We run our own machine-tending and packing cells, and our own fitters repair what breaks. People work beside these cells and hand parts over, so we need a six-axis collaborative robot arm that can share a bench with them. It must have nothing along it that snags a sleeve or works loose.

If power fails, the arm must hold its load where it is. An emergency stop must remove drive torque without trusting software, and afterwards we must still be able to move the arm to free someone. Fitters must reach the electronics with hand tools while the arm stays bolted down.

The arm runs from a separate control box, which has its own safety relay. Our grippers plug in at the tool end through an eight-pin M8 plug. They need 24 V at 1 A, two inputs, two outputs and RS-485.

We expect a middle-priced product. The maker has the usual robot builder's resources: machining, grinding, sheet metal, welding, foundries, forging, plastics and rubber moulders, coating, electronics assembly and catalogue suppliers.

| Target or limit | Value |
|---|---|
| Payload at the tool face | 5 kg |
| Working radius, to the last axis | 900 mm |
| Speed of each axis | 180°/s |
| Travel either way | at least 300°; elbow 140° |
| Mass | at most 30 kg |
| Foot, without the supply cable | within 200 × 200 mm |
| Bench | four M8 and two 8 mm dowels, all on a 132 mm circle |
| Tool face | ISO 9409-1-50-4-M6 |
| Supply | 48 V DC; 150 W typical, 700 W at most |
| Protection | IP54 |
| Volume | 1,000 a year |

# The design

**What 5 kg at 900 mm asks of each axis**

1. **The worst pose sets the torques.** The links are 427 and 357 mm, and the wrist adds 116, which makes 900 mm to the last axis. With the wrist tilted, the tool face reaches further out: 784 + √(116² + 105²) = 940 mm. The payload then loads the shoulder with 49 N × 0.94 m = 46 N·m. The links add about 77 N·m by estimated masses.

| Axis | Needs, N·m | Lasting / peak, N·m | Brake at the joint, N·m |
|---|---|---|---|
| J1 | no weight on a level bench | 140 / 204 | 252 |
| J2 | 123 | 140 / 204 | 252 |
| J3 | 48 | 140 / 204 | 252 |
| J4 | 10 | 14 / 28 | 30 |
| J5 | 6 | 14 / 28 | 30 |
| J6 | none if the load is centred | 14 / 28 | 30 |

2. **Two joint sizes.** One size for all six would mean fewer kinds of part. But a large joint weighs about 5.0 kg and a small one 1.7. Three large ones in the wrist would add 3.3 kg each at 0.78, 0.78 and 0.90 m, or 80 N·m at the shoulder. That makes 203 N·m against 140 lasting. So J1 to J3 are Ø120 and J4 to J6 are Ø82, on one pattern, with 3,000 of each a year.

**Folding without hitting itself**

3. **The forearm runs beside the upper arm.** In one plane the two would collide long before 140°. Their axes lie 148 and 21 mm beside J1, so they are 127 apart. With end radii of 60 and 41 mm, 26 mm stays free. ISO 13854 asks 25 mm for a finger, which an elbow 4 mm shallower would miss by 3; the last millimetre is for the castings' scatter. A hand is thicker than the gap, so collision sensing must be proven there. The wrist swings in line with the upper arm, so at the tightest fold it must be turned to lie along it.

**Wires through six turning joints**

4. **Through the middle.** An outside cable would need 377 mm of slack to wrap one turn round a Ø120 joint, and it would snag. Each joint therefore has a still or slowly turning cable tube, of 18 or 10 mm bore, inside a hollow motor shaft.

5. **A driver in every joint.** With the drivers in the control box, J1's tube would carry 45 phase wires, because J1's own motor also rides above it. With local drivers it carries 12 wires in all. Each pole's 16 A is split over four AWG20 wires, 4 A each, because thin wires bear twist better.

6. **Three 48 V rails.** One feeds only the motor bridges. A second feeds the brakes and gate drivers, and the safety relay cuts it. No motor can feed that rail, so torque goes and the brakes close whatever the processors do. With the bridges dead, it can still open a brake to free a person. The third keeps processors and encoders alive.

**One stack from seam to cap**

7. **Hollow strain wave reducers.** They leave room for the tube and come with a crossed roller bearing that takes thrust and tilting in one row. The flexspline is fixed and the circular spline turns the output. With 200 and 202 teeth the ratio is 101, so 180°/s needs 3,030 rpm, the motors' rated speed.

8. **Motors.** Large: (2.4 − 0.2 seal drag) × 101 × 0.65 = 144 N·m. Small: (0.3 − 0.06) × 101 × 0.60 = 14.5 N·m. Both rest on the reducer efficiencies of 65 and 60 %.

9. **Spring-applied brakes on the motor shaft.** 2.5 N·m × 101 = 252 N·m nominal, twice the shoulder's load. A brake on the output would have to be a hundred times stronger.

10. **A motor cartridge.** Building the motor straight into the casting would save a part. Its alignment would then depend on bores cut from both ends of the housing. Instead a turned aluminium carrier holds stator, bearings and brake, and a pilot centres it in the reducer. The cartridge slides in from the housing's mouth.

11. **Two absolute encoders per joint**, on motor and output. Both read heads hang from one aluminium cup, which also carries the driver board and draws heat from its bridge.

**Seams that close from outside**

12. **Radial screws on a spigot.** Axial screws would need a wider flange or access from inside. Large seams have a Ø100 spigot and sixteen M5; small ones have Ø70 and twelve M4, twenty at the forearm's root. Slots thin the large lip from 8.8 to 3.3 mm under the heads, so that it closes on the spigot. If no force were lost in bending the lip, 16 × 5 kN × 0.2 × 0.05 m = 800 N·m would hold. I count on about 400, against the brake's 252 plus the reducer's friction in a stop. The forearm's root carries the elbow's torque on the small spigot. Sixteen M4 would hold about 220 there, above the elbow's peak of 204 but below its brake's 252. Four more add 4 × 3 kN × 0.2 × 0.035 m = 84 N·m, so I count on about 300. All of these are to be tested, once the friction's share is worked out. A silicone band covers the screws.

**Shells and skins**

13. **Cast A356 links and housings.** The large housing's room flares to 112 mm behind an 84 mm port bore, and the upper arm is wider inside than at its 70 mm mouths. No steel core can be drawn from these, so they are gravity die cast round sand cores. The base opens downward and needs none. At the upper arm's waist (Ø86 outside, Ø76 inside) the brake's 252 N·m gives 252,000 / 24,400 = 10 MPa, so stiffness and casting set the wall.

14. **Moulded ABS caps.** Each is held by three M3 screws under a peel-off film. A fitter removes film and screws and has the driver board in front of him.

**How the pieces are made**

- Housings, upper arm, elbow, forearm: gravity die cast round sand cores, machined, painted. Bores, spigots and seats are cut after casting.
- Base: gravity die cast, milled, powder coated. Cover: laser cut.
- Flanges, carriers, shields, encoder cups, tool ring: turned from 6061-T6, then drilled or milled.
- Cable tubes: turned from drawn tube. Tube bushes: turned from acetal.
- Motor shafts: 42CrMo4, turned, milled, hardened at the seals, ground.
- Caps: injection moulded. Bands: compression moulded.
- Films, glide rings, cap gaskets: die cut.
- Driver and tool boards: FR4, with parts placed and reflowed.
- Bought: reducers, frameless motors, brakes, bearings, encoders, seals, connectors.

**Order of assembly**

1. Shrink the stator into its carrier and lock it with a set screw. Add front bearing, rotor set, end shield, brake and the motor's encoder ring.
2. Push the reducer on, slide the cartridge into the housing and tighten its screw ring.
3. Fit output seal, flange and cable tube. From the cap side add the output's encoder ring and the read heads, set their 0.5 mm gaps with a feeler, then fit the board.
4. Join J2 to J1 off the base, where a straight driver reaches all round the seam. Set both on the base.
5. Build outward: upper arm, J3, elbow, forearm, J4, J5, J6, tool ring. Plug the tool ring in before its seam closes. Hold each trunk at both ends of its twisting length.
6. Plug the trunks into the driver boards, then fit caps, films, bands and the base cover.

A driver board comes out from the cap side. A motor or reducer needs the joint's seam opened.

**Check against the brief**

| Target | Verdict |
|---|---|
| 5 kg | To be tested: 123 of 140 N·m, if the reducer reaches 65 % |
| 900 mm | Met: 427 + 357 + 116 |
| 180°/s | Missed in a full-load lift at full stretch, else to be tested: the motors reach it, but the box slows moves above 700 W. J2's motor must give (123 / (101 × 0.65) + 0.2) × 317 = 657 W and open brakes take 45 W, before motor losses. May such lifts be slower? |
| Travel | Met at the joints: 360°, elbow 160°; the bench and the arm itself bar some poses |
| 30 kg | Met by estimate: about 25.5 kg, over my own 23 kg budget |
| Foot | Met: 170 × 180 mm with the lever open |
| Bench, tool face | Met: four Ø9 holes for M8 and two Ø8 dowel holes on 132 mm; four M6 on 50 mm, with Ø63 register, Ø31.5 recess and Ø6 dowel hole |
| 48 V, 150 W typical, 700 W at most | Voltage met; power to be tested, as the 700 W limit rests on the control box |
| IP54 | To be tested |
| Holding without power | Met: 252 against 123 N·m at J2 |
| Stop without software | Met by the separate rails |
| Freeing someone after a stop | Met while the control box has power; the brakes have no hand release. For a power cut, the box needs a 48 V battery of 20 Wh, not in the model yet, that reaches the brake and processor rails only while a button is held and the motor rail is off, so that the brakes still close by themselves. At about 75 W, of which open brakes take 45 and the gripper 24, it would last 16 minutes; this is to be tested. Someone must bear the arm first, as it sinks when J2's brake opens: up to 123 / 0.94 = 131 N at the tool face |
| Gripper plug | Met for its pins and signals; 1 A to be tested at the tool board's plug. The socket is rated 1.5 A, and an AWG28 lead of 38 mm and 0.008 Ω turns only 8 mW into heat at 1 A; the wire list counts 1 A for 24 V and ground |
| Access for repair | Met for driver boards; the tool board needs J6's seam opened. Missed for the wiring in the base, which is reached from below: the base needs a sealed side hatch, which the model doesn't have. Its window and seal, the stiffness it costs, and how a key gets at the clip's and the earth's screws, which face down, have to be worked out |
| Nothing to snag | Met along the links: wires run inside, screws lie under bands and films. Open at the ends: the tool socket stands 8 mm proud and the base connector has a lever, so a shroud for them and their cables has to be worked out |
| Nothing to work loose | To be tested: screws take threadlocker or, in the caps, a nylon patch |
| Sharing a bench with people | To be tested: contact forces and collision sensing |
| 1,000 a year | The dies and moulds suit 3,000 housings and caps of each size; the makers' capacity and the supply of 6,000 reducers are to be confirmed |
| Middle price | Not shown: the arm has still to be costed |

What stays open:

- There are no hard stops. The encoders' turn counts alone protect the wires, so either that limit must be made safety-rated or the joints need stops.
- J6's wires twist most, 360° over 110 mm, or about 3,300°/m. Their life is to be tested.
- The seams hold by friction, which is to be tested; their pins only set the angle.
- A 5 kg load's centre may lie only about 120 mm beyond the tool face before J4 runs short. The buyer must say how far the grippers reach.
- Repeatability is not yet established.

**Next steps**

1. Before release: work out the base's side hatch, and the shrouds for the tool socket, the base connector and their cables.
2. Before release: add the control box's battery and button, and try them with the mains off.
3. Before release: work out the seams' load in a brake stop, the axis limits and the cost.
4. Alongside: ask the buyer about slower lifts and the grippers' reach.

design.py (build123d, millimetres) builds the pieces and their assembly, and ends with product, the parts list, where each made piece names the folder of its shop programs. Its other words: bodies: what moves as one, the first standing still; joins: how the copies of a body hold; joints: a tree, each at 0 in the pose drawn; couples: gears, screws, belts and cables; order: each copy with the way it comes from, and how far; show: about six seconds of the product at work; stands: false if it is held, hung or bolted down; mounted: what a wall, door or bench holds; part_of: the larger machine; yearly: how many are made in a year; spec: the ratings, loads, sizes and flows of such a product; drives: what moves each axis; tools: tool points with their payload; unit: two parts of one bought reducer or screw; harnesses: wires and cables with their ends, holds and runs, cut to length. Part 1 of 3:

FILE: design.py
"""Six-axis collaborative arm, 5 kg payload, 900 mm radius: three large and three small joint modules, two waisted links, an elbow, a base and a tool ring."""
import math
from collections import defaultdict
from functools import cache
from types import SimpleNamespace

from build123d import *
from build123d.topology import SkipClean


# ---------------------------------------------------------------- axes and pose
SHOULDER_HEIGHT, UPPER_ARM, FOREARM = 147, 427, 357
WRIST_SIDE, WRIST_SPAN, TOOL_REACH = 137, 116, 105  # the folded forearm stays 26 from the upper arm, so that no finger is crushed
LEAN, RISE = 38, 37  # upper arm from upright, forearm from level
RATIO, SPEED, PAYLOAD = 101, 180, 5  # 200 and 202 teeth with the flexspline fixed

# ---------------------------------------------------------------- fits and threads
LEAD = 0.5  # lead-in chamfer
SLIP, CLOSE, BEARING_PRESS, PIN_PRESS, SEAL_PRESS, BUSH_PRESS = 0.04, 0.01, 0.01, 0.02, 0.2, 0.1  # on diameter
SEAM_PLAY, PILOT_PLAY, BEARING_FIT = 0.02, 0.08, 0.004  # a seam is H7/g6, the pilots of end shield and encoder carrier H7/e7, the front bearing's seat K6
RUN = 0.05  # running play, a side
PITCH = {2: 0.4, 3: 0.5, 4: 0.7, 5: 0.8, 6: 1, 8: 1.25}
CLEAR = {2: 2.4, 3: 3.4, 4: 4.5, 5: 5.5, 8: 9}
COUNTERBORE = {2: 4.4, 3: 6.5, 4: 8}
COUNTERSINK, SUNK = {3: 7.12}, 0.2  # ISO 10642 heads, sunk below a round face
CORD, GROOVE_WIDTH, GROOVE_DEPTH, GROOVE_LAND = 1.5, 2, 1.15, 1.5  # seam O-ring
GLAND_STEP, GLAND_LENGTH, GLAND_LEAD = 1, 4, 2.8  # it rides on a thinner end, clears the screw holes and enters its bore on a 20 degree cone
CREEP_GROOVE_WIDTH, CREEP_GROOVE_DEPTH = 1.5, 0.8  # an O-ring keeps the floating bearing from creeping

# ---------------------------------------------------------------- what all joints share
SLANT = 25  # of the cap's rim
BAND_THICK, BAND_GAP = 1.2, 0.3
BAND_GRIP = 0.4  # a side; the band stretches so far on its lip, and is drawn as moulded
SEAM_GAP, SPIGOT_PAST, SEAT_THICK, HEAD_POCKET_R, HEAD_POCKET_FLOOR = 0.7, 6, 6, 2.2, 0.1
PIN_D, PIN_LENGTH, PIN_OUT, PIN_HOLE, LEDGE_HOLE = 3, 8, 3, 3.1, 3.3
GLIDE_THICK, GASKET_THICK, GASKET_FITTED = 0.5, 1, 0.8
CAP_WALL, CAP_ROOF, CAP_CROWN, CAP_PROUD, CAP_RECESS, CAP_BEVEL = 3, 3, 2.5, 0.4, 1, 2.5
PANEL_THICK, PANEL_PLAY = 0.25, 0.3
CAP_WELL_D, CAP_BOSS_D, CAP_FLOOR, CAP_HOLE = 6.5, 10, 2, 3.8
CAP_LIP, CAP_STEP, CAP_PLAY, CAP_GAP = 3, 1.4, 0.4, 0.5  # the cap's skirt passes a knock to the housing's lip
FOAM_THICK, FOAM_FITTED = 3, 2  # the cap's gasket takes up 0.3 of scatter in the pillars' height
FOAM_SHIFT, CAP_LEDGE = 0.9, 3.6  # the die-cut gasket leans with the rim: it is stuck on so far uphill, and the cap's wall ends so wide
CAP_SHOULDER = CAP_LIP + FOAM_FITTED
SPLINE_Z, FLANGE_FLOOR, RACE_THREAD = -3, 6, 11
SET_SCREW_D, SET_SCREW, POINT_D, POINT_ANGLE, STATOR_GROOVE = 3, 3, 0.75, 120, 0.6  # ISO 4027 cone point screw, and the depth of its V-groove in the stator
SEAL_WIDTH, BEARING_WIDTH, BALL_R, WAVE_WASHER, SHIELD_THICK, LINER_THICK = 4, 7, 0.8, 0.8, 9, 0.5
SNAP_THICK, SNAP_WIDE, SNAP_GAP, SNAP_GROOVE, SNAP_DEEP, SNAP_ROOM = 1.2, 2, 20, 1.25, 0.5, 2.5  # the front bearing's snap rings; their gap in degrees; groove, and groove with its land
TRACK_STEP = 0.2  # on diameter: the front bearing passes the motor seal's track without touching it
BOARD_PILLAR, PILLAR_STUD, PILLAR_AF = 8, 6, 5.5
ENCODER_ROOM, DECK_THICK, DECK_BOSS, DECK_BOSS_D, DECK_SKIRT, DECK_SCREW, DECK_SUNK = 11.5, 6, 4, 7, 6, 20, 3.2  # encoder carrier
BOARD_THICK, NOTCH_R, GAP_PAD, BRAKE_THREAD, TUBE_BEARING_WIDTH = 1.6, 4.5, 4.5, 7, 4
BUSH_WALL, BUSH_THICK, BUSH_SEAT, BUSH_ROUND, GRIP_LENGTH, GRIP_HEAD = 4, 3, 2, 2.5, 5, 1.5  # at the two ends of the cable tube
DISC_Z, DISC_THICK, BRAKE_SUNK = 1.5, 2, 5  # the disc above the brake's mounting face, and the screws' heads under its back
RING_BACK, MAGNET_THICK, MAGNET_WIDE, RING_HUB, RING_SCREW, AIR_GAP = 1, 0.6, 3.6, 3, 3, 0.5  # encoder rings: a magnetic track on a steel back
RING_TRAVEL, KEY_HOLE, RING_SCREW_ANGLE = 0.8, 4, 180  # each ring slides so far either way to set its gap, and is locked through a hole in the encoder carrier
HEAD_DEEP, HEAD_WIDE, HEAD_HIGH, HEAD_HOLES, HEAD_GRIP, PEG_D, PEG_PITCH = 6, 16, 3.5, 12, 3.5, 2, 4  # read head
MOTOR_HEAD_HIGH = 8.8
PEG_HOLE = 2.05  # its play takes up the scatter in the pitch of a head's two pegs
PILLAR_ANGLES, BRAKE_ANGLES, SHIELD_ANGLES = (60, 180, 300), (30, 150, 270), (90, 210, 330)  # from the port
NOTCH_ANGLES = BRAKE_LEAD_ANGLE, MOTOR_HEAD_ANGLE, OUTPUT_HEAD_ANGLE = 115, 147, 240
TIE_ANGLE, TIE_DROP = PILLAR_ANGLES[2], 11  # the trunk from the port is tied to this pillar, so far under its top
BUNDLES = {"Arm": 4.9, "Forearm": 3.4, "Wrist": 3.1, "Tool": 2}  # the trunks, as their grips squeeze them


def joint_sizes(**sizes):
    """A joint's table of sizes, with the heights of its stack. z runs from the housing's mouth to the cap, x toward the port."""
    j = type("Joint", (), sizes)
    j.reach, j.spigot, j.lip_r = j.shoulder + j.band, j.band + SPIGOT_PAST, j.r - BAND_THICK
    j.gland_d, j.screw_z, j.head_r = j.spigot_d - 2 * GLAND_STEP, j.head_seat / 2 + HEAD_POCKET_FLOOR - j.band, j.lip_r - j.head_deep
    j.pin_r, j.pocket_r = j.gland_d / 2 - 3.5, HEAD_POCKET_R
    j.spline_top = SPLINE_Z + j.spline_thick
    j.carrier_z = j.brim_z + j.brim_thick
    j.ledge_z = j.carrier_z + j.carrier_flange
    j.ledge_top = j.ledge_z + j.ledge_thick
    j.seal_z = j.front_z - SNAP_ROOM - LEAD - SEAL_WIDTH
    j.front_top = j.front_z + BEARING_WIDTH
    j.stack_z = j.front_top + SNAP_ROOM + 1 + j.end_turn
    j.shield_z = j.stack_z + j.stack + j.end_turn + 1
    j.brake_z = j.shield_z + SHIELD_THICK
    j.brake_top = j.brake_z + j.brake_thick
    j.deck_z = j.brake_top + ENCODER_ROOM
    j.deck_top = j.deck_z + DECK_THICK
    j.ring_top, j.motor_ring_top = j.deck_z - HEAD_HIGH - AIR_GAP, j.deck_z - MOTOR_HEAD_HIGH - AIR_GAP
    j.ring_z = j.ring_top - MAGNET_THICK - RING_BACK
    j.shaft_top = j.ring_z - RING_TRAVEL
    j.board_z = j.deck_top + DECK_BOSS
    j.board_top = j.board_z + BOARD_THICK
    j.boss_z = j.board_top + j.cap_pillar
    j.tube_z, j.tube_top, j.tube_seat_d, j.tube_foot_d = BUSH_SEAT + 1 - j.spigot, j.deck_z + TUBE_BEARING_WIDTH, j.tube_bore + 2, j.tube_d - 0.5
    j.shield_d, j.flats, j.neck_d, j.ring_bore = j.stator_d + 1, j.nose_d + 1, j.tube_bore + 4, j.tube_d - 0.2
    j.track_d = j.journal_d - TRACK_STEP
    j.barrel_d = j.carrier_d - 0.4  # clear of the housing: the reducer alone centres the stator carrier
    j.point_deep = (j.barrel_d - j.stator_d) / 2 + STATOR_GROOVE
    j.deck_r, j.room_r = j.carrier_d / 2 + 2, j.brake_d / 2 - 2
    return j


LARGE = joint_sizes(
    name="Large", r=60, port_z=68, shoulder=69, band=11, top=152, rim=107.5, blend=(66, 65), cap_r=58, panel_r=41.5,
    wall=4, link_wall=5, link_bore=70, spigot_d=100, seat_d=84, seam_screws=16, seam_head="ISO4762", seam_d=5, seam_screw=12, head_seat=8.8, head_deep=5.5,  # seam
    gear_size=25, screw=4, gear_d=110, gear_pcd=102, gear_screws=12, race_d=88, spline_d=85, spline_pcd=77, spline_screws=16, spline_ring=66, cup_d=64, spline_thick=10,  # reducer
    race_z=9.5, brim_z=28, brim_thick=3, gear_ring=93, gear_screw=35, flange_screw=25, hub_d=95, hub_seal_d=112, hub_seal=4,
    carrier_d=93, carrier_flange=5, pilot=1.4, ledge_thick=9, front_z=25.5, bearing="6807", journal_d=35, inner_ring_d=38.8, bearing_d=47, seal_d=42,
    stator_d=85, stator_fit=0.1, press=0.04, rotor_d=55, rotor_bore=38, stack=28, end_turn=5.5, lead_r=38, lead_hole=8,  # motor
    shield_thread=6.5, shield_core=8,  # the end shield's radial holes
    drive_d=32, nose_d=28, nose_seal_d=35, shaft_bore=24, tube_d=22, tube_bore=18, tube_bearing="6704", tube_race_d=22.4, tube_bearing_d=27, motor_ring_d=58, output_ring_d=40,
    brake_d=90, brake_thick=16, disc_d=66, brake_screw=16, pillar_r=38, cap_pillar=20, board_r=50, board_flat=42, window=20, pad_at=21, pad=(12, 38),
    tube_socket=(-23, 2), port_socket=(2, -21), motor_socket=(35.5, 1.5), thin_socket=(-17, 17), wrist_socket=(-18, -15), socket_r=37)  # on the board
SMALL = joint_sizes(
    name="Small", r=41, port_z=52, shoulder=55, band=9, top=119, rim=81.5, blend=(49, 46), cap_r=40, panel_r=28.5,
    wall=4, link_wall=4, link_bore=46, spigot_d=70, seat_d=54, seam_screws=12, seam_head="ISO7380", seam_d=4, seam_screw=8, head_seat=7.8, head_deep=2.8,  # seam
    gear_size=14, screw=3, gear_d=70, gear_pcd=64, gear_screws=8, race_d=53, spline_d=50, spline_pcd=44, spline_screws=8, spline_ring=37, cup_d=36, spline_thick=6,  # reducer
    race_z=7.5, brim_z=19, brim_thick=2.5, gear_ring=56, gear_screw=25, flange_screw=20, hub_d=62, hub_seal_d=72, hub_seal=3,
    carrier_d=57, carrier_flange=4, pilot=1, ledge_thick=7, front_z=17, bearing="6804", journal_d=20, inner_ring_d=23.8, bearing_d=32, seal_d=26,
    stator_d=50, stator_fit=0.08, press=0.03, rotor_d=32, rotor_bore=22, stack=14, end_turn=4, lead_r=21, lead_hole=5,  # motor
    shield_thread=6.2, shield_core=7,  # the end shield's radial holes stop short of its O-ring groove and take a bottoming tap
    drive_d=18, nose_d=16, nose_seal_d=22, shaft_bore=13.6, tube_d=13, tube_bore=10, tube_bearing="6701", tube_race_d=14, tube_bearing_d=18, motor_ring_d=43, output_ring_d=30,
    brake_d=56, brake_thick=11, disc_d=35, brake_screw=12, pillar_r=24.5, cap_pillar=18, board_r=34, board_flat=28, window=14, pad_at=12.5, pad=(6, 26),
    tube_socket=(-15, -8), port_socket=(-1, -15), motor_socket=(23.2, 0), thin_socket=(-15.5, 3.5), socket_r=25)  # on the board


class ROOT(SMALL):
    """The seam at the forearm's root is a small one that carries the elbow's torque"""
    seam_screws = 20
    pocket_r = 1.6  # a 3 mm cutter leaves 1.2 between the screws' pockets


# ---------------------------------------------------------------- links: rows of (radius, distance from the lower seam)
UPPER_LENGTH = UPPER_ARM - 2 * LARGE.reach
UPPER_ROWS = [(53.5, 45), (46.5, 92), (43, UPPER_LENGTH / 2), (46.5, UPPER_LENGTH - 92), (53.5, UPPER_LENGTH - 45)]
ELBOW_SHOULDER, ELBOW_DEPTH, ELBOW_SLANT, ELBOW_ROUND, ELBOW_BLEND, ELBOW_WRAP = 66, 110, 22, 14, (47, 43), 60
ELBOW_DOME = 500
ELBOW_REACH = ELBOW_SHOULDER + SMALL.band
ELBOW_PORT_Z = WRIST_SIDE - WRIST_SPAN - LARGE.reach
FORE_LENGTH = FOREARM - ELBOW_REACH - SMALL.reach
FORE_ROWS = [(36, 38), (30, 78), (27.5, FORE_LENGTH / 2), (30, FORE_LENGTH - 78), (36, FORE_LENGTH - 38)]
LINK_TAPER = 22  # from the spigot's thick wall to the thin one

# ---------------------------------------------------------------- base
BASE_SEAM = SHOULDER_HEIGHT - LARGE.port_z
BASE_HEIGHT, FOOT_R, FOOT_HEIGHT = BASE_SEAM - LARGE.band, 85, 7
FLARE_ROWS = [(70.5, 25), (62.5, 47)]
BOLT_PCD, BOLT_ANGLES, BOLT_SEAT_Z, BOLT_SEAT_D = 132, (45, 135, 225, 315), 7.5, 14
RECESS_TIP_R, RECESS_OPENING, DRAFT = 5, 38, 1.5
WASHER_SEAT_D, WASHER_SEAT_HIGH = 17, 2.5  # an ISO 7089 M8 washer slides in under the recess's tip
DOWEL_D, DOWEL_DEPTH, DOWEL_ANGLES = 8, 8, (0, 180)
BASE_BORE_R, BASE_WALL, BASE_WEB_D, POCKET_R, POCKET_TOP = 49.5, 4, 64, 56, 36
BASE_WEB_Z = BASE_SEAM - LARGE.spigot - SEAT_THICK
EARTH_AT, LUG_THICK = (40, 0), 0.8
CLIP_AT, CLIP_PILLAR, CLIP_REACH, CLIP_BORE, CLIP_WIDE, CLIP_THICK = (-31, 18), 30, 9, BUNDLES["Arm"], 8, 1
CLIP_STUD = 5  # the clip's pillar has a short stud that ends in the web, clear of J1's flange
CLIP_Z = BASE_WEB_Z - CLIP_PILLAR - CLIP_THICK
BASE_THREAD, WINDOW_DEEP, WINDOW_R, INSERT_DEEP = 7, 21, 6.5, 10
COVER_D, COVER_THICK, COVER_SEAT, COVER_PCD, COVER_TURN, COVER_RING = 120, 2.5, 3, 111, 6, 102
COVER_Z = COVER_SEAT - COVER_THICK
PAD_Y, PAD_WIDE, PAD_HIGH, PLUG_Z = 62, 72, 34, 26
PLUG_FLANGE, PLUG_BODY, PLUG_HOLES, PLUG_WINDOW = (70, 30, 3), (50, 24, 22), (63, 20), (42, 18)
LEVER_THICK, LEVER_PIVOT, LEVER_GRIP, LEVER_GRIP_D = 2.5, (80, 23), (70, 52), 9
LEVER_OUTLINE = [(77, 19), (83, 19), (84, 30), (87, 37), (92, 29), (95, 30), (89, 44), (77, 50), (73, 56), (67, 54), (69, 44), (75, 33)]

# ---------------------------------------------------------------- tool end; its face is ISO 9409-1-50-4-M6
TOOL_FACE = SMALL.port_z - TOOL_REACH
REGISTER_D, REGISTER_HIGH, RECESS_D, RECESS_DEEP = 63, 6.5, 31.5, 6
TOOL_PCD, TOOL_THREAD, TOOL_DOWEL_D, TOOL_DOWEL_DEEP = 50, 7, 6, 6
TOOL_FLOOR, TOOL_ROOM_D, TOOL_PILLAR_R, TOOL_PILLAR_ANGLES, TOOL_BOARD_R, TOOL_BOARD_FLAT = -41, 56, 22, (100, 250, 340), 27, 21
SOCKET_Z, SOCKET_ANGLE, SOCKET_D, SOCKET_PITCH, SOCKET_LENGTH = -35.5, 180, 8, 0.5, 10
BUTTON_Z, BUTTON_ANGLES, BUTTON_D, BUTTON_PITCH, BUTTON_LENGTH = -23, (20, 65), 12, 0.75, 13
SPOT_R, SPOT_MORE = SMALL.r - 1, 4  # flat seats under socket and buttons
FITTING_R, TOOL_BOARD_Z = SPOT_R + GASKET_FITTED, TOOL_FLOOR + BOARD_PILLAR

UP = (Align.CENTER, Align.CENTER, Align.MIN)
DOWN = (Align.CENTER, Align.CENTER, Align.MAX)


# ================================================================ sketches, planes and patterns
def polar(r, angle, z=0):
    return Vector(r * math.cos(math.radians(angle)), r * math.sin(math.radians(angle)), z)


def tan(angle):
    return math.tan(math.radians(angle))


def spaced(count):
    """Angles of a screw ring that straddles the axes."""
    return [360 / count * (k + 0.5) for k in range(count)]


def axial(r, z, angles, way=1):
    return [Plane(polar(r, a, z), polar(1, a), (0, 0, way)).location for a in angles]


def radial(r, z, angles):
    return [Plane(polar(r, a, z), (0, 0, 1), polar(1, a)).location for a in angles]


def chamfered(corners):
    """Corners (r, z), or (r, z, chamfer), as plain points."""
    points = []
    for k, (r, z, *size) in enumerate(corners):
        for other in (corners[k - 1], corners[(k + 1) % len(corners)]) if size else [None]:
            share = size[0] / math.dist((r, z), other[:2]) if size else 0
            points.append((r + (other[0] - r) * share, z + (other[1] - z) * share) if size else (r, z))
    return points


def half_section(corners, plane=Plane.XZ):
    with BuildSketch(plane) as sketch:
        with BuildLine():
            Polyline(*chamfered(corners), close=True)
        make_face()
    return sketch.sketch


def ring_section(bore, outside, z0, z1):
    return half_section([(bore / 2, z0), (outside / 2, z0), (outside / 2, z1), (bore / 2, z1)])


def flatted(d, across, z):
    """A round with two flats."""
    with BuildSketch(Plane.XY.offset(z)) as sketch:
        Circle(d / 2)
        Rectangle(across, d + 1, mode=Mode.INTERSECT)
    return sketch.sketch


def slanted(z, angle):
    return Plane((0, 0, z), (1, 0, tan(angle)), (-tan(angle), 0, 1))


def rim_plane(j, lift=0):
    return slanted(j.rim + lift / polar(1, SLANT).X, SLANT)


def port_plane(j):
    return Plane((j.reach, 0, j.port_z), (0, 0, 1), (1, 0, 0))


def far_end(length):
    return Plane((0, 0, length), (1, 0, 0), (0, 0, -1))


ELBOW_PORT = Plane((ELBOW_REACH, 0, ELBOW_PORT_Z), (0, 0, -1), (1, 0, 0))
BASE_PORT = Plane.XY.offset(BASE_SEAM)
PAD = Plane((0, PAD_Y, PLUG_Z), (-1, 0, 0), (0, 1, 0))


def tee(radius, z0, z1, port_r, port_z, reach, blend, wrap=90):
    """A barrel with a side port along x. The neck is lofted from the port's ring to a line on the barrel, `blend` below and above the port's axis and `wrap` degrees to each side, tangent to both."""
    count, sections = 48, []
    for t in (0, 0.2, 0.4, 0.6, 0.8, 1):
        points = []
        for k in range(count):
            up, side, _ = polar(1, 360 * k / count)
            ring = Vector(reach, port_r * side, port_z + port_r * up)
            foot = polar(radius, wrap * side, port_z + up * (sum(blend) + (blend[1] - blend[0]) * up) / 2)
            knee = Vector((radius**2 - ring.Y * foot.Y) / foot.X if foot.X > 1e-6 else 2 * radius / math.pi, ring.Y, ring.Z)
            points.append(ring * (1 - t) ** 2 + knee * 2 * t * (1 - t) + foot * t**2)
        sections.append(Wire([Edge.make_spline(points, periodic=True, parameters=list(range(count + 1)))]))
    neck = Shell.make_loft(sections).face()
    mouth, root = sorted((Wire([e]) for e in neck.edges() if e.is_closed), key=lambda w: w.length)
    barrel = Solid.make_cylinder(radius, z1 - z0, Plane((0, 0, z0), polar(1, 170), (0, 0, 1))).faces()
    return Solid(Shell([barrel.filter_by(GeomType.CYLINDER)[0].make_holes([root]), neck, Face(mouth), *barrel.filter_by(GeomType.PLANE)])).fix()


# ================================================================ features that several pieces have
def turn_about(plane, corners, mode=Mode.ADD):
    revolve(half_section(corners, Plane(plane.origin, plane.x_dir, -plane.y_dir)), Axis(plane.origin, plane.z_dir), mode=mode)


def drill(places, d, depth):
    with Locations(*places):
        Cylinder(d / 2, depth, align=DOWN, mode=Mode.SUBTRACT)


def tap_blind(places, d, depth, core=None):
    """The core hole goes three pitches deeper than the thread, unless its depth is given."""
    drill(places, d, depth)
    drill(places, d - PITCH[d], core or depth + 3 * PITCH[d])


def countersink(places, d, depth):
    drill(places, CLEAR[d], depth)
    with Locations(*[at * Pos(0, 0, SUNK) for at in places]):
        Cone(1, COUNTERSINK[d] / 2 + SUNK, COUNTERSINK[d] / 2 + SUNK - 1, align=DOWN, mode=Mode.SUBTRACT)


def seam_screws(j, plane, r):
    return [plane.location * at for at in radial(r, j.screw_z, spaced(j.seam_screws))]


def seam_pin(j, plane, way=1):
    return [plane.location * at for at in axial(j.pin_r, -j.spigot, [90], way)]


def pin_seat(j, plane):
    """The pin stops where the reamer does, so it can't drop into the joint."""
    drill(seam_pin(j, plane), PIN_D - PIN_PRESS, PIN_LENGTH - PIN_OUT)
    drill(seam_pin(j, plane), PIN_D - 0.2, SEAT_THICK)


def lip_outside(j):
    return [(j.lip_r, -j.band - 1), (j.lip_r, -SEAM_GAP)]


def lip_inside(j):
    bore, z = j.spigot_d / 2, GLAND_LENGTH - j.spigot
    return [(bore + LEAD, -SEAM_GAP), (bore, -SEAM_GAP - LEAD), (bore, z + GLAND_LEAD), (j.gland_d / 2, z), (j.gland_d / 2, -j.spigot)]


def spigot_outside(j):
    """From the tip: the O-ring's end, then the seat of the lip."""
    end, z = j.gland_d / 2 - RUN, GLAND_LENGTH + GLAND_LEAD + LEAD - j.spigot
    return [(end - LEAD, -j.spigot), (end, LEAD - j.spigot), (end, z - GLAND_STEP), ((j.spigot_d - SEAM_PLAY) / 2, z)]


def lip_holes(j, plane):
    """Slots with flat seats thin the lip under each screw, so that it is drawn on to the spigot with little force; the seam then holds by friction, and its pin only clocks it."""
    drill(seam_screws(j, plane, j.lip_r), CLEAR[j.seam_d], j.lip_r - j.spigot_d / 2 + 0.5)
    with BuildSketch(plane) as pockets:
        with PolarLocations(j.head_r + j.head_deep, j.seam_screws, spaced(j.seam_screws)[0]):
            RectangleRounded(2 * j.head_deep, j.head_seat + 2 * j.pocket_r, j.pocket_r)
    extrude(pockets.sketch, HEAD_POCKET_FLOOR - j.band, mode=Mode.SUBTRACT)


def seam_socket(j, plane):
    """The outer half of a seam: a lip under the band, a stepped H7 bore with its seat, radial screw holes and a pin hole"""
    turn_about(plane, [(j.seat_d / 2, -j.band - 1), *lip_outside(j), (j.seat_d / 2, -SEAM_GAP)])
    turn_about(plane, [(0, -SEAM_GAP), *lip_inside(j), (0, -j.spigot)], Mode.SUBTRACT)
    lip_holes(j, plane)
    pin_seat(j, plane)


def seam_thread(j):
    return j.seam_screw + 1.5 * PITCH[j.seam_d] - (j.head_r - j.spigot_d / 2)


def seam_spigot(j, plane):
    """What the inner half of a seam carries: an O-ring groove, blind radial threads and a hole for the pin"""
    r, z = j.gland_d / 2, GROOVE_LAND - j.spigot
    turn_about(plane, [(r - GROOVE_DEPTH, z), (r + 1, z), (r + 1, z + GROOVE_WIDTH), (r - GROOVE_DEPTH, z + GROOVE_WIDTH)], Mode.SUBTRACT)
    tap_blind(seam_screws(j, plane, j.spigot_d / 2), j.seam_d, seam_thread(j))
    drill(seam_pin(j, plane, -1), PIN_HOLE, PIN_OUT + 1)


def notch(places, width, depth):
    """A slot with a round end at each place, open outward."""
    with BuildSketch(*places) as sketch:
        with Locations((10, 0)):
            SlotCenterToCenter(20, width)
    return extrude(sketch.sketch, -depth, mode=Mode.PRIVATE)


# ================================================================ housings, caps and bands
def housing_skin(j, z0=0):
    return tee(j.r, z0, j.top, j.r, j.port_z, j.shoulder, j.blend)


def housing_room(j):
    """The cored room round the motor and behind the port; a closed barrel stays round the reducer"""
    r, seat = j.r - j.wall, j.reach - j.spigot
    with SkipClean(), BuildPart() as room:
        add(tee(r, -1, j.top + 10, r, j.port_z, seat - SEAT_THICK, [b - 2 for b in j.blend]))
        with Locations((j.r, 0, j.ledge_top - 1)):
            Box(j.r, j.r, j.top, align=DOWN, mode=Mode.SUBTRACT)
        with Locations(Plane((seat + 1, 0, j.port_z), (0, 0, 1), (1, 0, 0))):
            Cylinder(j.seat_d / 2, seat - 10, align=DOWN)
        with Locations((0, 0, j.ledge_top)):
            Cylinder(j.r - 0.5, j.top, align=DOWN, mode=Mode.SUBTRACT)
    return room.part


def gear_seat(j):
    """H7 bores for the output seal and the reducer, each with its shoulder, and the way for the stator carrier"""
    seal, shoulder = j.hub_seal_d / 2, LEAD + j.hub_seal
    return [(0, 0), (seal + LEAD, 0), (seal, LEAD), (seal, shoulder), (j.gear_d / 2, shoulder, 0.3), (j.gear_d / 2, j.ledge_z), (j.carrier_d / 2, j.ledge_z, LEAD), (j.carrier_d / 2, j.ledge_top + 1), (0, j.ledge_top + 1)]


def gear_holes(j, z):
    return axial(j.gear_pcd / 2, z, spaced(j.gear_screws), -1)


def carrier_pin(j, z):
    """The pin lets the motor into its housing only with the leads toward the port."""
    return axial(j.gear_pcd / 2, z, [180], -1)


def skirt_room(j):
    """What the housing leaves free round its lip"""
    with BuildPart() as room:
        revolve(ring_section(2 * (j.r - CAP_STEP), 2 * j.r + 2, 0, j.top + 10), Axis.Z)
        split(bisect_by=rim_plane(j), keep=Keep.TOP)
    return room.part


@cache
def housing(j):
    room, step = housing_room(j), skirt_room(j)
    with SkipClean(), BuildPart() as part:
        add(housing_skin(j))
        split(bisect_by=rim_plane(j, CAP_LIP), keep=Keep.BOTTOM)
        add(step, mode=Mode.SUBTRACT)
        add(room, mode=Mode.SUBTRACT)
        revolve(half_section(gear_seat(j)), Axis.Z, mode=Mode.SUBTRACT)
        drill(gear_holes(j, j.ledge_z), j.screw, j.ledge_thick + 1)
        drill(carrier_pin(j, j.ledge_z), LEDGE_HOLE, j.ledge_thick + 1)
        seam_socket(j, port_plane(j))
    return part.part


def rim_ellipse(j, r, lift):
    """The barrel of radius r, cut parallel to the rim."""
    with BuildSketch(rim_plane(j, lift)) as sketch:
        Ellipse(r / polar(1, SLANT).X, r)
    return sketch.sketch


def cap_skirt(j, r):
    """From the cap's edge to its shoulder, where the radius is r."""
    loft([rim_ellipse(j, r + 0.1, CAP_GAP), rim_ellipse(j, r, CAP_SHOULDER)], ruled=True)


def cap_body(j, wall=0, roof=0, ledge=0):
    """Lofted from the slanted shoulder to a round, crowned face."""
    r, top = j.cap_r - wall, j.top - roof
    with BuildPart() as body:
        with BuildSketch(Plane.XY.offset(top - CAP_CROWN - 1)) as eaves:
            Circle(r)
        loft([rim_ellipse(j, j.r + CAP_PROUD - ledge, CAP_SHOULDER), eaves.sketch], ruled=True)
        with BuildSketch(Plane.XZ) as crown:
            with BuildLine():
                edge = RadiusArc((r - 0.9, top - CAP_CROWN), (r, top - CAP_CROWN - 1), 1.1)
                Polyline(edge @ 1, (0, top - CAP_CROWN - 1), (0, top), (j.panel_r + CAP_BEVEL + CAP_WALL, top), edge @ 0)
            make_face()
        revolve(crown.sketch, Axis.Z)
    return body.part


def six_sided(across, z):
    with BuildSketch(Plane.XY.offset(z)) as outline:
        RegularPolygon(across, 6, major_radius=False)
        fillet(outline.vertices(), 0.7 * across)
    return outline.sketch


def cap_recess(j):
    """The cap's rim falls by a bevel into a six-sided recess."""
    across = j.panel_r + PANEL_PLAY
    with BuildPart() as recess:
        loft([six_sided(across, j.top - CAP_RECESS), six_sided(across + CAP_BEVEL, j.top)], ruled=True)
    return recess.part


def cap_outside(j):
    with BuildPart() as body:
        add(cap_body(j))
        cap_skirt(j, j.r + CAP_PROUD)
        add(cap_recess(j), mode=Mode.SUBTRACT)
        with Locations(*axial(j.pillar_r, j.boss_z + CAP_FLOOR, PILLAR_ANGLES)):  # screw wells
            Cone(CAP_WELL_D / 2, CAP_WELL_D / 2 + 0.2, 6, align=UP, mode=Mode.SUBTRACT)
            Cylinder(CAP_HOLE / 2, CAP_FLOOR, align=DOWN, mode=Mode.SUBTRACT)
    return body.part


def cap_room(j):
    with BuildPart() as room:
        add(cap_body(j, CAP_WALL, CAP_ROOF, CAP_LEDGE))
        cap_skirt(j, j.r - CAP_STEP + CAP_PLAY)
        with Locations(*axial(j.pillar_r, j.boss_z, PILLAR_ANGLES)):  # bosses that stand on the pillars
            Cone(CAP_BOSS_D / 2, CAP_BOSS_D / 2 + 0.3, 8, align=UP, mode=Mode.SUBTRACT)
    return room.part


@cache
def cap(j):
    with BuildPart() as part:
        add(cap_outside(j))
        add(cap_room(j), mode=Mode.SUBTRACT)
    return part.part


@cache
def cap_panel(j):
    """A self-adhesive film that lies in the cap's recess over its screws, and peels off for service."""
    with BuildPart() as part:
        extrude(six_sided(j.panel_r, 0), PANEL_THICK)
    return part.part


@cache
def cap_gasket(j):
    with BuildPart() as part:
        with BuildSketch():
            for r, mode in ((j.r - CAP_STEP, Mode.ADD), (j.r - CAP_STEP - FOAM_THICK, Mode.SUBTRACT)):
                Ellipse(r / polar(1, SLANT).X, r, mode=mode)
        extrude(amount=FOAM_THICK)
    return part.part


@cache
def band(j):
    with BuildPart() as part:
        with BuildSketch(Plane.XZ):
            with BuildLine():
                back = ThreePointArc((j.r - 0.3, -j.band), (j.r, -(j.band + BAND_GAP) / 2), (j.r - 0.3, -BAND_GAP))
                Polyline(back @ 1, (j.lip_r - BAND_GRIP, -BAND_GAP), (j.lip_r - BAND_GRIP, -j.band), back @ 0)
            make_face()
        revolve(axis=Axis.Z)
    return part.part


@cache
def glide_ring(j):
    with BuildPart() as part:
        with BuildSketch():
            Circle(j.lip_r - BAND_GRIP - 0.4)
            Circle(j.hub_d / 2 + 0.5, mode=Mode.SUBTRACT)
        extrude(amount=GLIDE_THICK)
    return part.part


# ================================================================ made pieces inside a joint
def flange_section(j):
    hub_top, seal_floor, bush, bush_floor = j.hub_seal + 1, SPLINE_Z - SEAL_WIDTH, j.tube_bore / 2 + BUSH_WALL, BUSH_SEAT - j.spigot
    return [(j.tube_bore / 2, bush_floor, 0.3), (bush, bush_floor), (bush, -j.spigot, LEAD), *spigot_outside(j), ((j.spigot_d - SEAM_PLAY) / 2, -SEAM_GAP), (j.hub_d / 2, -SEAM_GAP), (j.hub_d / 2, hub_top, LEAD),
            (j.spline_d / 2, hub_top, LEAD), (j.spline_d / 2, SPLINE_Z), (j.nose_seal_d / 2, SPLINE_Z, LEAD), (j.nose_seal_d / 2, seal_floor),
            (j.tube_foot_d / 2, seal_floor, LEAD), (j.tube_foot_d / 2, j.tube_z), (j.tube_bore / 2, j.tube_z)]


def spline_holes(j, z):
    """In the large joints they lie between the seam's screws."""
    return axial(j.spline_pcd / 2, z, [360 / j.spline_screws * k for k in range(j.spline_screws)], -1)


@cache
def output_flange(j):
    with BuildPart() as part:
        revolve(half_section(flange_section(j)), Axis.Z)
        drill(spline_holes(j, -j.spigot), CLEAR[j.screw], j.spigot)
        drill(spline_holes(j, -j.spigot), COUNTERBORE[j.screw], j.spigot + SPLINE_Z - FLANGE_FLOOR)
        seam_spigot(j, Plane.XY)
    return part.part


def tube_section(j):
    """From the foot: the flange's seat, a plain seat on which the encoder ring slides, and the bearing's seat with its shoulder."""
    foot, seat, ring = (j.tube_foot_d + j.press) / 2, (j.tube_seat_d + CLOSE) / 2, (j.ring_bore - CLOSE) / 2
    step = j.ring_z - RING_TRAVEL - LEAD
    return [(j.tube_bore / 2, j.tube_z), (foot, j.tube_z, LEAD), (foot, SPLINE_Z), (j.tube_d / 2, SPLINE_Z + 1), (j.tube_d / 2, step), (ring, step + LEAD), (ring, j.deck_z), (seat, j.deck_z),
            (seat, j.tube_top, 0.3), (j.tube_bore / 2, j.tube_top)]


@cache
def cable_tube(j):
    with BuildPart() as part:
        revolve(half_section(tube_section(j)), Axis.Z)
    return part.part


def bush_section(j):
    bore, r = j.tube_bore / 2, (j.tube_bore + BUSH_PRESS) / 2 + BUSH_WALL
    return [(bore, 0), (r, 0), (r, BUSH_THICK, 0.3), (bore, BUSH_THICK)]


@cache
def tube_bush(j):
    """A bell mouth in the output flange, over which the trunk leaves the cable tube."""
    with BuildPart() as part:
        revolve(half_section(bush_section(j)), Axis.Z)
        fillet(part.faces().sort_by(Axis.Z)[-1].inner_wires()[0].edges(), BUSH_ROUND)
    return part.part


def carrier_section(j):
    """The pilot enters the flexspline's brim; it is turned in one chucking with the seats of bearing and end shield."""
    hub, pilot, flange, barrel, floor = j.seal_d / 2 + 4, (j.race_d - CLOSE) / 2, j.gear_d / 2 - 0.2, j.barrel_d / 2, j.front_top + SNAP_ROOM
    seat, stator_seat, face = (j.bearing_d - BEARING_FIT) / 2, (j.stator_d - j.stator_fit) / 2, j.carrier_z - j.pilot
    return [(j.seal_d / 2, j.seal_z, LEAD), (hub, j.seal_z, LEAD), (hub, face), (pilot, face, 0.3), (pilot, j.carrier_z), (flange, j.carrier_z, LEAD), (flange, j.ledge_z, LEAD), (barrel, j.ledge_z),
            (barrel, j.brake_z, LEAD), (j.shield_d / 2, j.brake_z, LEAD), (j.shield_d / 2, j.shield_z), (stator_seat, j.shield_z), (stator_seat, j.stack_z), (j.stator_d / 2 - 1, j.stack_z), (j.stator_d / 2 - 1, floor),
            (seat, floor, 0.3), (seat, j.front_z), (j.seal_d / 2 - 0.7, j.front_z), (j.seal_d / 2 - 0.7, j.seal_z + SEAL_WIDTH), (j.seal_d / 2, j.seal_z + SEAL_WIDTH)]


def bore_groove(j):
    """Root diameter, from and to, for the snap ring behind the front bearing's outer ring."""
    return j.bearing_d + 2 * SNAP_DEEP, j.front_top, j.front_top + SNAP_GROOVE


def shaft_groove(j):
    """The same for the snap ring before its inner ring."""
    return j.journal_d - 2 * SNAP_DEEP, j.front_z - SNAP_GROOVE, j.front_z


def shield_screws(j, d):
    return radial(d / 2, j.shield_z + SHIELD_THICK / 2 - 0.5, SHIELD_ANGLES)


def stator_screw(j, sunk=0):
    """A set screw holds the torque when heat eases the shrink fit. Its point sits in a shallow V-groove behind a tooth, which leaves the stator's yoke whole."""
    return radial(j.barrel_d / 2 - sunk, j.stack_z + j.stack / 2, [180])


def point_flank(tip):
    """Of that screw's cone, from its tip to its thread."""
    return [(POINT_D / 2, tip), (SET_SCREW_D / 2, tip + (SET_SCREW_D - POINT_D) / 2 / tan(POINT_ANGLE / 2))]


@cache
def stator_carrier(j):
    with BuildPart() as part:
        revolve(half_section(carrier_section(j)), Axis.Z)
        revolve(ring_section(j.seal_d, *bore_groove(j)), Axis.Z, mode=Mode.SUBTRACT)
        drill(gear_holes(j, j.carrier_z), CLEAR[j.screw], j.carrier_flange)
        drill(carrier_pin(j, j.carrier_z), PIN_D - PIN_PRESS, j.carrier_flange)
        countersink(shield_screws(j, j.barrel_d), 3, (j.barrel_d - j.shield_d) / 2 + 0.3)
        drill(stator_screw(j), SET_SCREW_D, (j.barrel_d - j.stator_d) / 2 + 0.3)
    return part.part


def shield_section(j):
    r, seat, floor = (j.shield_d - PILOT_PLAY) / 2, (j.bearing_d + CLOSE) / 2, j.shield_z + BEARING_WIDTH + WAVE_WASHER
    return [(seat, j.shield_z, LEAD), (r, j.shield_z, 0.3), (r, j.brake_z, 0.3), (j.seal_d / 2, j.brake_z, 0.3), (j.seal_d / 2, floor), (seat, floor)]


def brake_holes(j, z):
    return axial(j.lead_r, z, BRAKE_ANGLES)


def creep_groove(j):
    """Root diameter, from and to."""
    return j.bearing_d + 2 * CREEP_GROOVE_DEPTH, *[j.shield_z + (BEARING_WIDTH + side * CREEP_GROOVE_WIDTH) / 2 for side in (-1, 1)]


def lead_notch(j):
    """Open to the rim, so that the motor's leads are laid in with their plug on."""
    return notch(axial(j.lead_r, j.brake_top, [0]), j.lead_hole, j.brake_top - j.shield_z)


@cache
def end_shield(j):
    with BuildPart() as part:
        revolve(half_section(shield_section(j)), Axis.Z)
        revolve(ring_section(j.seal_d, *creep_groove(j)), Axis.Z, mode=Mode.SUBTRACT)
        drill(brake_holes(j, j.brake_z), 3, SHIELD_THICK)
        add(lead_notch(j), mode=Mode.SUBTRACT)
        tap_blind(shield_screws(j, j.shield_d), 3, j.shield_thread, j.shield_core)
    return part.part


def shaft_section(j, stock=0):
    """From the nose: seal track, wave generator seat, the motor seal's track, front journal, collar, rotor seat, rear journal, brake seat, encoder seat. Stock lies on what is ground."""
    nose, drive, journal, rotor = j.nose_d / 2, j.drive_d / 2, (j.journal_d + BEARING_PRESS) / 2 + stock, (j.rotor_bore + j.press) / 2 + stock
    tip, hub, collar, rear, step = SPLINE_Z - SEAL_WIDTH + 0.5, j.spline_top + 1, j.front_top, j.shield_z + BEARING_WIDTH + 1, j.brake_top - RING_HUB - RING_TRAVEL
    track, wave, seal, land, shoulder = nose + stock, drive + j.press / 2 + stock, j.track_d / 2 + stock, j.front_z - SNAP_ROOM, j.inner_ring_d / 2
    return [(j.shaft_bore / 2, tip), (track, tip, LEAD), (track, SPLINE_Z + 1), (wave, SPLINE_Z + 1, 0.3), (wave, hub), (seal, hub, 0.3), (seal, land - LEAD + 2 * stock), (journal, land), (journal, collar),
            (shoulder, collar), (shoulder + 1, collar + 2), (shoulder + 1, j.stack_z), (rotor, j.stack_z), (rotor, j.shield_z, 0.3), (journal, j.shield_z), (journal, rear, LEAD),
            (drive - SLIP, rear), (drive - SLIP, step, 0.3), (nose - CLOSE / 2, step), (nose - CLOSE / 2, j.shaft_top, LEAD), (j.shaft_bore / 2, j.shaft_top)]


def shaft_flats(j):
    """From and to, for the wave generator and for the brake's disc."""
    return [(SPLINE_Z, j.spline_top + 1), (j.shield_z + BEARING_WIDTH + 1, j.brake_top)]


@cache
def motor_shaft(j):
    with BuildPart() as part:
        revolve(half_section(shaft_section(j)), Axis.Z)
        root, *groove = shaft_groove(j)
        revolve(ring_section(root, j.bearing_d, *groove), Axis.Z, mode=Mode.SUBTRACT)
        for z0, z1 in shaft_flats(j):
            with Locations(*axial((j.flats - SLIP) / 2, z0, (0, 180))):
                Box(5, j.drive_d, z1 - z0, align=(Align.MIN, Align.CENTER, Align.MIN), mode=Mode.SUBTRACT)
    return part.part


def head_places(j):
    """The two read heads hang under the deck: a tall one reaches down past the output's ring to the motor's, a flat one lies over the output's."""
    return axial((j.motor_ring_d - MAGNET_WIDE) / 2, j.deck_z, [MOTOR_HEAD_ANGLE]) + axial((j.output_ring_d - MAGNET_WIDE) / 2, j.deck_z, [OUTPUT_HEAD_ANGLE])


def head_screws(j, lift):
    return [at * Pos(0, side * HEAD_HOLES / 2, lift) for at in head_places(j) for side in (-1, 1)]


def head_pegs(j):
    return [at * Pos(0, side * PEG_PITCH / 2, DECK_THICK) for at in head_places(j) for side in (-1, 1)]


def deck_screws(j, sunk=0):
    return axial(j.room_r - 2, j.deck_top - sunk, SHIELD_ANGLES)


def deck_windows(j):
    """Angles, radius of the round end's centre and width: for the motor's leads, and for the thin leads."""
    return [([0], j.lead_r - 3 + j.window / 2, j.window), (NOTCH_ANGLES, j.room_r + 1.5, 2 * NOTCH_R)]


def key_holes(j):
    return [radial(j.deck_r, at.position.Z, [RING_SCREW_ANGLE])[0] for at in ring_screws(j)]


def deck_section(j):
    skirt, seat, mouth, floor = (j.barrel_d + PILOT_PLAY) / 2, (j.tube_bearing_d + CLOSE) / 2, j.brake_z - DECK_SKIRT, j.tube_top + RING_TRAVEL
    return [(skirt, mouth, LEAD), (j.deck_r, mouth, LEAD), (j.deck_r, j.board_z, 0.3), (j.tube_bore / 2, j.board_z, LEAD), (j.tube_bore / 2, floor), (seat, floor), (seat, j.deck_z, LEAD),
            (j.room_r, j.deck_z), (j.room_r, j.brake_top), (skirt, j.brake_top)]


@cache
def encoder_carrier(j):
    """A cup that is centred on the stator carrier and screwed down on the brake's rim. Its deck holds the cable tube's bearing, both read heads and the trunk's grip; it carries board and cap, and cools the bridge."""
    with BuildPart() as part:
        revolve(half_section(deck_section(j)), Axis.Z)
        with BuildSketch(Plane.XY.offset(j.deck_top)):
            Circle(j.deck_r + 1)
            Circle(j.neck_d / 2, mode=Mode.SUBTRACT)
            with Locations(*[polar(j.pillar_r, a) for a in PILLAR_ANGLES]):
                Circle(DECK_BOSS_D / 2, mode=Mode.SUBTRACT)
        extrude(amount=DECK_BOSS, mode=Mode.SUBTRACT)
        for angles, r, width in deck_windows(j):
            add(notch(axial(r, j.board_z, angles), width, j.board_z - j.brake_top + 1), mode=Mode.SUBTRACT)
        tap_blind(axial(j.pillar_r, j.board_z, PILLAR_ANGLES), 3, PILLAR_STUD)
        drill(deck_screws(j), CLEAR[3], DECK_THICK)
        drill(deck_screws(j), COUNTERBORE[3], DECK_SUNK)
        drill(head_screws(j, DECK_THICK), CLEAR[2], DECK_THICK)
        drill(head_screws(j, DECK_THICK), COUNTERBORE[2], DECK_THICK - HEAD_GRIP)
        drill(head_pegs(j), PEG_HOLE, DECK_THICK)
        drill(key_holes(j), KEY_HOLE, j.deck_r - j.room_r + LEAD)
    return part.part


@cache
def driver_board(j):
    """Round, with a flat toward the port and a notch for each thin lead and for the trunk."""
    with BuildPart() as part:
        with BuildSketch():
            Circle(j.board_r)
            with Locations((j.board_flat, 0)):
                Rectangle(j.board_r, 2 * j.board_r, align=(Align.MIN, Align.CENTER), mode=Mode.SUBTRACT)
            with Locations(*[polar(j.board_r, a) for a in (*NOTCH_ANGLES, TIE_ANGLE)]):
                Circle(NOTCH_R, mode=Mode.SUBTRACT)
            Circle(j.neck_d / 2 + 0.5, mode=Mode.SUBTRACT)
            with Locations(*[polar(j.pillar_r, a) for a in PILLAR_ANGLES]):
                Circle(CLEAR[3] / 2, mode=Mode.SUBTRACT)
        extrude(amount=BOARD_THICK)
    return part.part


# ================================================================ bought pieces inside a joint
@cache
def circular_spline(j):
    with BuildPart() as part:
        r = (j.spline_d - SLIP) / 2
        revolve(half_section([(j.cup_d / 2, SPLINE_Z), (r, SPLINE_Z, LEAD), (r, j.spline_top), (j.cup_d / 2, j.spline_top)]), Axis.Z)
        revolve(ring_section(j.spline_ring - 0.4, j.spline_ring + 2.4, SPLINE_Z, SPLINE_Z + 0.8), Axis.Z, mode=Mode.SUBTRACT)
        drill(spline_holes(j, SPLINE_Z), CLEAR[j.screw], j.spline_thick)
    return part.part


def roller_track(j, r):
    middle, half = (j.race_z + j.brim_z) / 2, (j.gear_pcd - j.race_d) / 4
    return [(r, middle - half), (r + half, middle), (r, middle + half)]


@cache
def roller_inner_ring(j):
    with BuildPart() as part:
        r, bore, top = j.race_d / 2 - RUN, j.cup_d / 2 + 1, j.brim_z - 0.5
        revolve(half_section([(bore, j.spline_top), (j.spline_d / 2 - 0.2, j.spline_top), (j.spline_d / 2 - 0.2, j.race_z), (r, j.race_z), *roller_track(j, r), (r, top), (bore, top)]), Axis.Z)
        drill(spline_holes(j, j.spline_top), j.screw, RACE_THREAD)
    return part.part


@cache
def roller_outer_ring(j):
    with BuildPart() as part:
        r, outside = j.race_d / 2, (j.gear_d - SLIP) / 2
        revolve(half_section([(r, j.race_z), *roller_track(j, r), (r, j.brim_z), (outside, j.brim_z), (outside, j.race_z)]), Axis.Z)
        drill(gear_holes(j, j.race_z), CLEAR[j.screw], j.brim_z)
    return part.part


@cache
def flexspline(j):
    with BuildPart() as part:
        cup, brim, outside, skin = j.cup_d / 2 - RUN, j.race_d / 2, (j.gear_d - SLIP) / 2, j.brim_z + 0.5
        revolve(half_section([(cup - 0.5, SPLINE_Z + 0.5), (cup, SPLINE_Z + 0.5), (cup, skin), (brim, skin), (brim, j.brim_z), (outside, j.brim_z), (outside, j.carrier_z, LEAD),
                              (brim, j.carrier_z, 0.25), (brim, skin + 0.5), (cup - 0.5, skin + 0.5)]), Axis.Z)
        revolve(ring_section(j.gear_ring - 0.4, j.gear_ring + 2.4, j.carrier_z - 0.8, j.carrier_z), Axis.Z, mode=Mode.SUBTRACT)
        drill(gear_holes(j, j.brim_z), CLEAR[j.screw], j.brim_thick)
    return part.part

@cache
def wave_generator(j):  # the oval cam and its thin bearing are drawn round
    with BuildPart() as part:
        r, z0, z1 = j.cup_d / 2 - 0.5 - 2 * RUN, SPLINE_Z + 1, j.spline_top + 1
        revolve(half_section([(0, z0), (r, z0, 0.3), (r, z1, 0.3), (0, z1)]), Axis.Z)
        for z in (z0, z1 - 1):
            revolve(ring_section(1.6 * r, 1.9 * r, z, z + 1), Axis.Z, mode=Mode.SUBTRACT)
        extrude(flatted(j.drive_d, j.flats, z0), z1 - z0, mode=Mode.SUBTRACT)
        with Locations((0, 0, z1)):
            Cone(j.drive_d / 2 - 0.2, j.drive_d / 2 + 0.3, LEAD, align=DOWN, mode=Mode.SUBTRACT)
    return part.part


@cache
def stator(j):
    with BuildPart() as part:
        bore, r, top = j.rotor_d / 2 + 0.5, j.stator_d / 2, j.stack_z + j.stack
        revolve(half_section([(bore, j.stack_z), (r, j.stack_z, LEAD), (r, top), (bore, top)]), Axis.Z)
        with BuildSketch(Plane.XY.offset(j.stack_z - j.end_turn)):  # 18 coils
            with PolarLocations((bore + r - 1) / 2, 18):
                Rectangle(r - bore - 2, 0.3 * bore)
        extrude(amount=j.stack + 2 * j.end_turn)
        with BuildSketch(Plane(stator_screw(j, j.point_deep)[0] * Plane.YZ.location)):
            Polygon(*point_flank(0), *[(-x, y) for x, y in reversed(point_flank(0))], align=None)
        extrude(amount=j.stack / 2, both=True, mode=Mode.SUBTRACT)
    return part.part


@cache
def rotor(j):
    with BuildPart() as part:
        bore, top = j.rotor_bore / 2, j.stack_z + j.stack
        revolve(half_section([(bore, j.stack_z, LEAD), (j.rotor_d / 2, j.stack_z), (j.rotor_d / 2, top), (bore, top)]), Axis.Z)
        with Locations(*axial(j.rotor_d / 2, j.stack_z, spaced(16))):  # gaps between 16 magnets
            Box(3, 1, j.stack, align=UP, mode=Mode.SUBTRACT)
    return part.part


@cache
def inner_ring(bore, outside, width):
    with BuildPart() as part:
        corner = min(0.3, width / 20)
        revolve(half_section([(bore / 2, 0, corner), (outside / 2, 0), (outside / 2, width), (bore / 2, width, corner)]), Axis.Z)
        with Locations((0, 0, width / 2)):  # the row of balls is drawn as a bead
            Torus(outside / 2, BALL_R)
    return part.part


@cache
def outer_ring(inner, outside, width):
    with BuildPart() as part:
        bore, r = inner / 2 + RUN, outside / 2
        shield = (bore + r) / 2
        revolve(half_section([(bore, 0.3), (shield, 0.3), (shield, 0), (r, 0, 0.3), (r, width, 0.3), (shield, width), (shield, width - 0.3), (bore, width - 0.3)]), Axis.Z)
        with Locations((0, 0, width / 2)):
            Torus(inner / 2, BALL_R + CLOSE, mode=Mode.SUBTRACT)
    return part.part


@cache
def wave_washer(j):  # drawn flat at its fitted height
    with BuildPart() as part:
        revolve(ring_section(j.bearing_d - 5, j.bearing_d - 1, 0, WAVE_WASHER), Axis.Z)
    return part.part


def snap_ring(bore):
    with BuildPart() as part:
        revolve(ring_section(bore, bore + 2 * SNAP_WIDE, 0, SNAP_THICK), Axis.Z, 360 - SNAP_GAP)
    return part.part


@cache
def bore_snap_ring(j):
    return snap_ring(bore_groove(j)[0] - 2 * SNAP_WIDE)


@cache
def shaft_snap_ring(j):
    return snap_ring(shaft_groove(j)[0])


@cache
def lip_seal(bore, outside, width):
    with BuildPart() as part:
        r, big = (bore - SEAL_PRESS) / 2, (outside + SEAL_PRESS) / 2
        revolve(half_section([(r + 0.6, 0), (big, 0, 0.4), (big, width, 0.4), (big - 1.2, width), (big - 1.2, 1), (r + 1.2, 1), (r + 0.9, width - 1), (r, width - 1), (r, width - 1.8)]), Axis.Z)
    return part.part


@cache
def o_ring(bore, cord):
    with BuildPart() as part:
        Torus((bore + cord) / 2, cord / 2)
    return part.part


@cache
def sealing_washer(bore):
    with BuildPart() as part:
        revolve(ring_section(bore - 0.2, bore + 3, 0, GASKET_THICK), Axis.Z)
    return part.part


@cache
def cable_grip(j, trunk):  # slit along one side; drawn shut
    with BuildPart() as part:
        bore, r = BUNDLES[trunk] / 2, (j.tube_bore + SEAL_PRESS) / 2
        revolve(half_section([(bore, -GRIP_LENGTH, 0.8), (r, -GRIP_LENGTH, LEAD), (r, 0), (r + 1.5, 0), (r + 1.5, GRIP_HEAD), (bore, GRIP_HEAD, 0.8)]), Axis.Z)
    return part.part


@cache
def gap_pad(j):
    with BuildPart() as part:
        Box(*j.pad, GAP_PAD, align=UP)
    return part.part


@cache
def lead_liner(j):
    """A U that lines the end shield's notch."""
    with BuildPart() as part:
        for width, mode in ((j.lead_hole, Mode.ADD), (j.lead_hole - 2 * LINER_THICK, Mode.SUBTRACT)):
            add(notch([Pos(0, 0, SHIELD_THICK)], width, SHIELD_THICK), mode=mode)
        split(bisect_by=Plane.YZ.offset(j.shield_d / 2 - j.lead_r - LEAD), keep=Keep.BOTTOM)
    return part.part


@cache
def brake_body(j):
    """Fixed plate, spacers, armature and magnet with its springs."""
    with BuildPart() as part:
        r, bore, room, z = j.brake_d / 2, j.drive_d / 2 + 3, j.disc_d / 2 + 0.5, j.brake_z + DISC_Z
        revolve(half_section([(bore, j.brake_z), (r, j.brake_z), (r, z), (r - 1, z), (r - 1, z + DISC_THICK), (r, z + DISC_THICK), (r, j.brake_top, LEAD), (bore, j.brake_top),
                              (bore, z + DISC_THICK + RUN), (room, z + DISC_THICK + RUN), (room, z - RUN), (bore, z - RUN)]), Axis.Z)
        drill(brake_holes(j, j.brake_top), CLEAR[3], j.brake_thick)
        drill(brake_holes(j, j.brake_top), COUNTERBORE[3], BRAKE_SUNK)
        add(lead_notch(j), mode=Mode.SUBTRACT)
        drill(deck_screws(j, j.deck_top - j.brake_top), 3, BRAKE_THREAD)
    return part.part


@cache
def brake_disc(j):
    with BuildPart() as part:
        with Locations((0, 0, j.brake_z + DISC_Z)):
            Cylinder(j.disc_d / 2, DISC_THICK, align=UP)
        extrude(flatted(j.drive_d, j.flats, j.brake_z), j.brake_thick, mode=Mode.SUBTRACT)
    return part.part


def ring_screws(j):
    """The set screws of the motor's ring and of the output's, each halfway up the hub above its track."""
    hubs = (j.nose_d, j.motor_ring_top, j.shaft_top), (j.ring_bore, j.ring_top, j.deck_z - RING_TRAVEL)
    return [radial((bore - CLOSE) / 2 + RING_SCREW, (track + top) / 2, [RING_SCREW_ANGLE])[0] for bore, track, top in hubs]


def encoder_ring(bore, outside, face, hub_z, hub_top, screw_at):
    """A steel hub and back, with the magnetic track at the rim."""
    with BuildPart() as part:
        revolve(ring_section(bore, bore + 2 * RING_HUB, hub_z, hub_top), Axis.Z)
        revolve(ring_section(bore, outside, face - MAGNET_THICK - RING_BACK, face - MAGNET_THICK), Axis.Z)
        revolve(ring_section(outside - 2 * MAGNET_WIDE, outside, face - MAGNET_THICK, face), Axis.Z)
        drill([screw_at * Pos(0, 0, 1)], 2, RING_SCREW + 2)
    return part.part


@cache
def motor_encoder_ring(j):
    """Its track lies outside and below the output's, behind that ring's steel back."""
    return encoder_ring(j.nose_d, j.motor_ring_d, j.motor_ring_top, j.brake_top - RING_HUB, j.shaft_top, ring_screws(j)[0])


@cache
def output_encoder_ring(j):
    return encoder_ring(j.ring_bore, j.output_ring_d, j.ring_top, j.ring_z, j.deck_z - RING_TRAVEL, ring_screws(j)[1])


@cache
def read_head(high):
    with BuildPart() as part:
        Box(HEAD_DEEP, HEAD_WIDE, high, align=DOWN)
        with GridLocations(0, PEG_PITCH, 1, 2):
            Cylinder((PEG_D - CLOSE) / 2, PEG_D, align=UP)
        chamfer(part.edges().group_by(Axis.Z)[-1], 0.3)
        drill([(0, side * HEAD_HOLES / 2) for side in (-1, 1)], 2, HEAD_HIGH)
    return part.part


def pillar_thread(length):
    return min(length - 3, 7)


@cache
def pillar(length, stud=PILLAR_STUD):
    with BuildPart() as part:
        with BuildSketch():
            RegularPolygon(PILLAR_AF / 2, 6, major_radius=False, rotation=30)
        extrude(amount=length)
        Cylinder(1.5, stud, align=DOWN)
        drill([(0, 0, length)], 3, pillar_thread(length))
    return part.part


SCREW_HEADS = {("ISO4762", 2): (3.8, 2, 1.5), ("ISO4762", 3): (5.5, 3, 2.5), ("ISO4762", 4): (7, 4, 3), ("ISO4762", 5): (8.5, 5, 4), ("ISO4762", 8): (13, 8, 6),
               ("ISO7380", 3): (5.7, 1.65, 2), ("ISO7380", 4): (7.6, 2.2, 2.5), ("ISO10642", 3): (6.72, 0, 2)}  # across, high, key


@cache
def screw(standard, d, length):
    across, high, key = SCREW_HEADS[standard, d]
    head = {"ISO4762": [(d / 2, 0), (across / 2, 0), (across / 2, high, across / 20)],
            "ISO7380": [(d / 2, 0), (across / 2, 0), (across / 2, 0.4), (key * 0.65, high)],
            "ISO10642": [(d / 2, (d - across) / 2), (across / 2, 0)]}[standard]
    with BuildPart() as part:
        revolve(half_section([(0, -length), (d / 2, -length), *head, (0, high)]), Axis.Z)
        with BuildSketch(Plane.XY.offset(high)):
            RegularPolygon(key / 2, 6, major_radius=False)
        extrude(amount=-0.4 * d, mode=Mode.SUBTRACT)
    return part.part


@cache
def set_screw(d, length):
    with BuildPart() as part:
        Cylinder(d / 2, length, align=DOWN)
        with BuildSketch():
            RegularPolygon(d / 4, 6, major_radius=False)
        extrude(amount=-0.4 * length, mode=Mode.SUBTRACT)
    return part.part


@cache
def make_stator_screw():
    with BuildPart() as part:
        revolve(half_section([(0, -SET_SCREW), *point_flank(-SET_SCREW), (SET_SCREW_D / 2, 0), (0, 0)]), Axis.Z)
        with BuildSketch():
            RegularPolygon(SET_SCREW_D / 4, 6, major_radius=False)
        extrude(amount=-0.4 * SET_SCREW, mode=Mode.SUBTRACT)
    return part.part
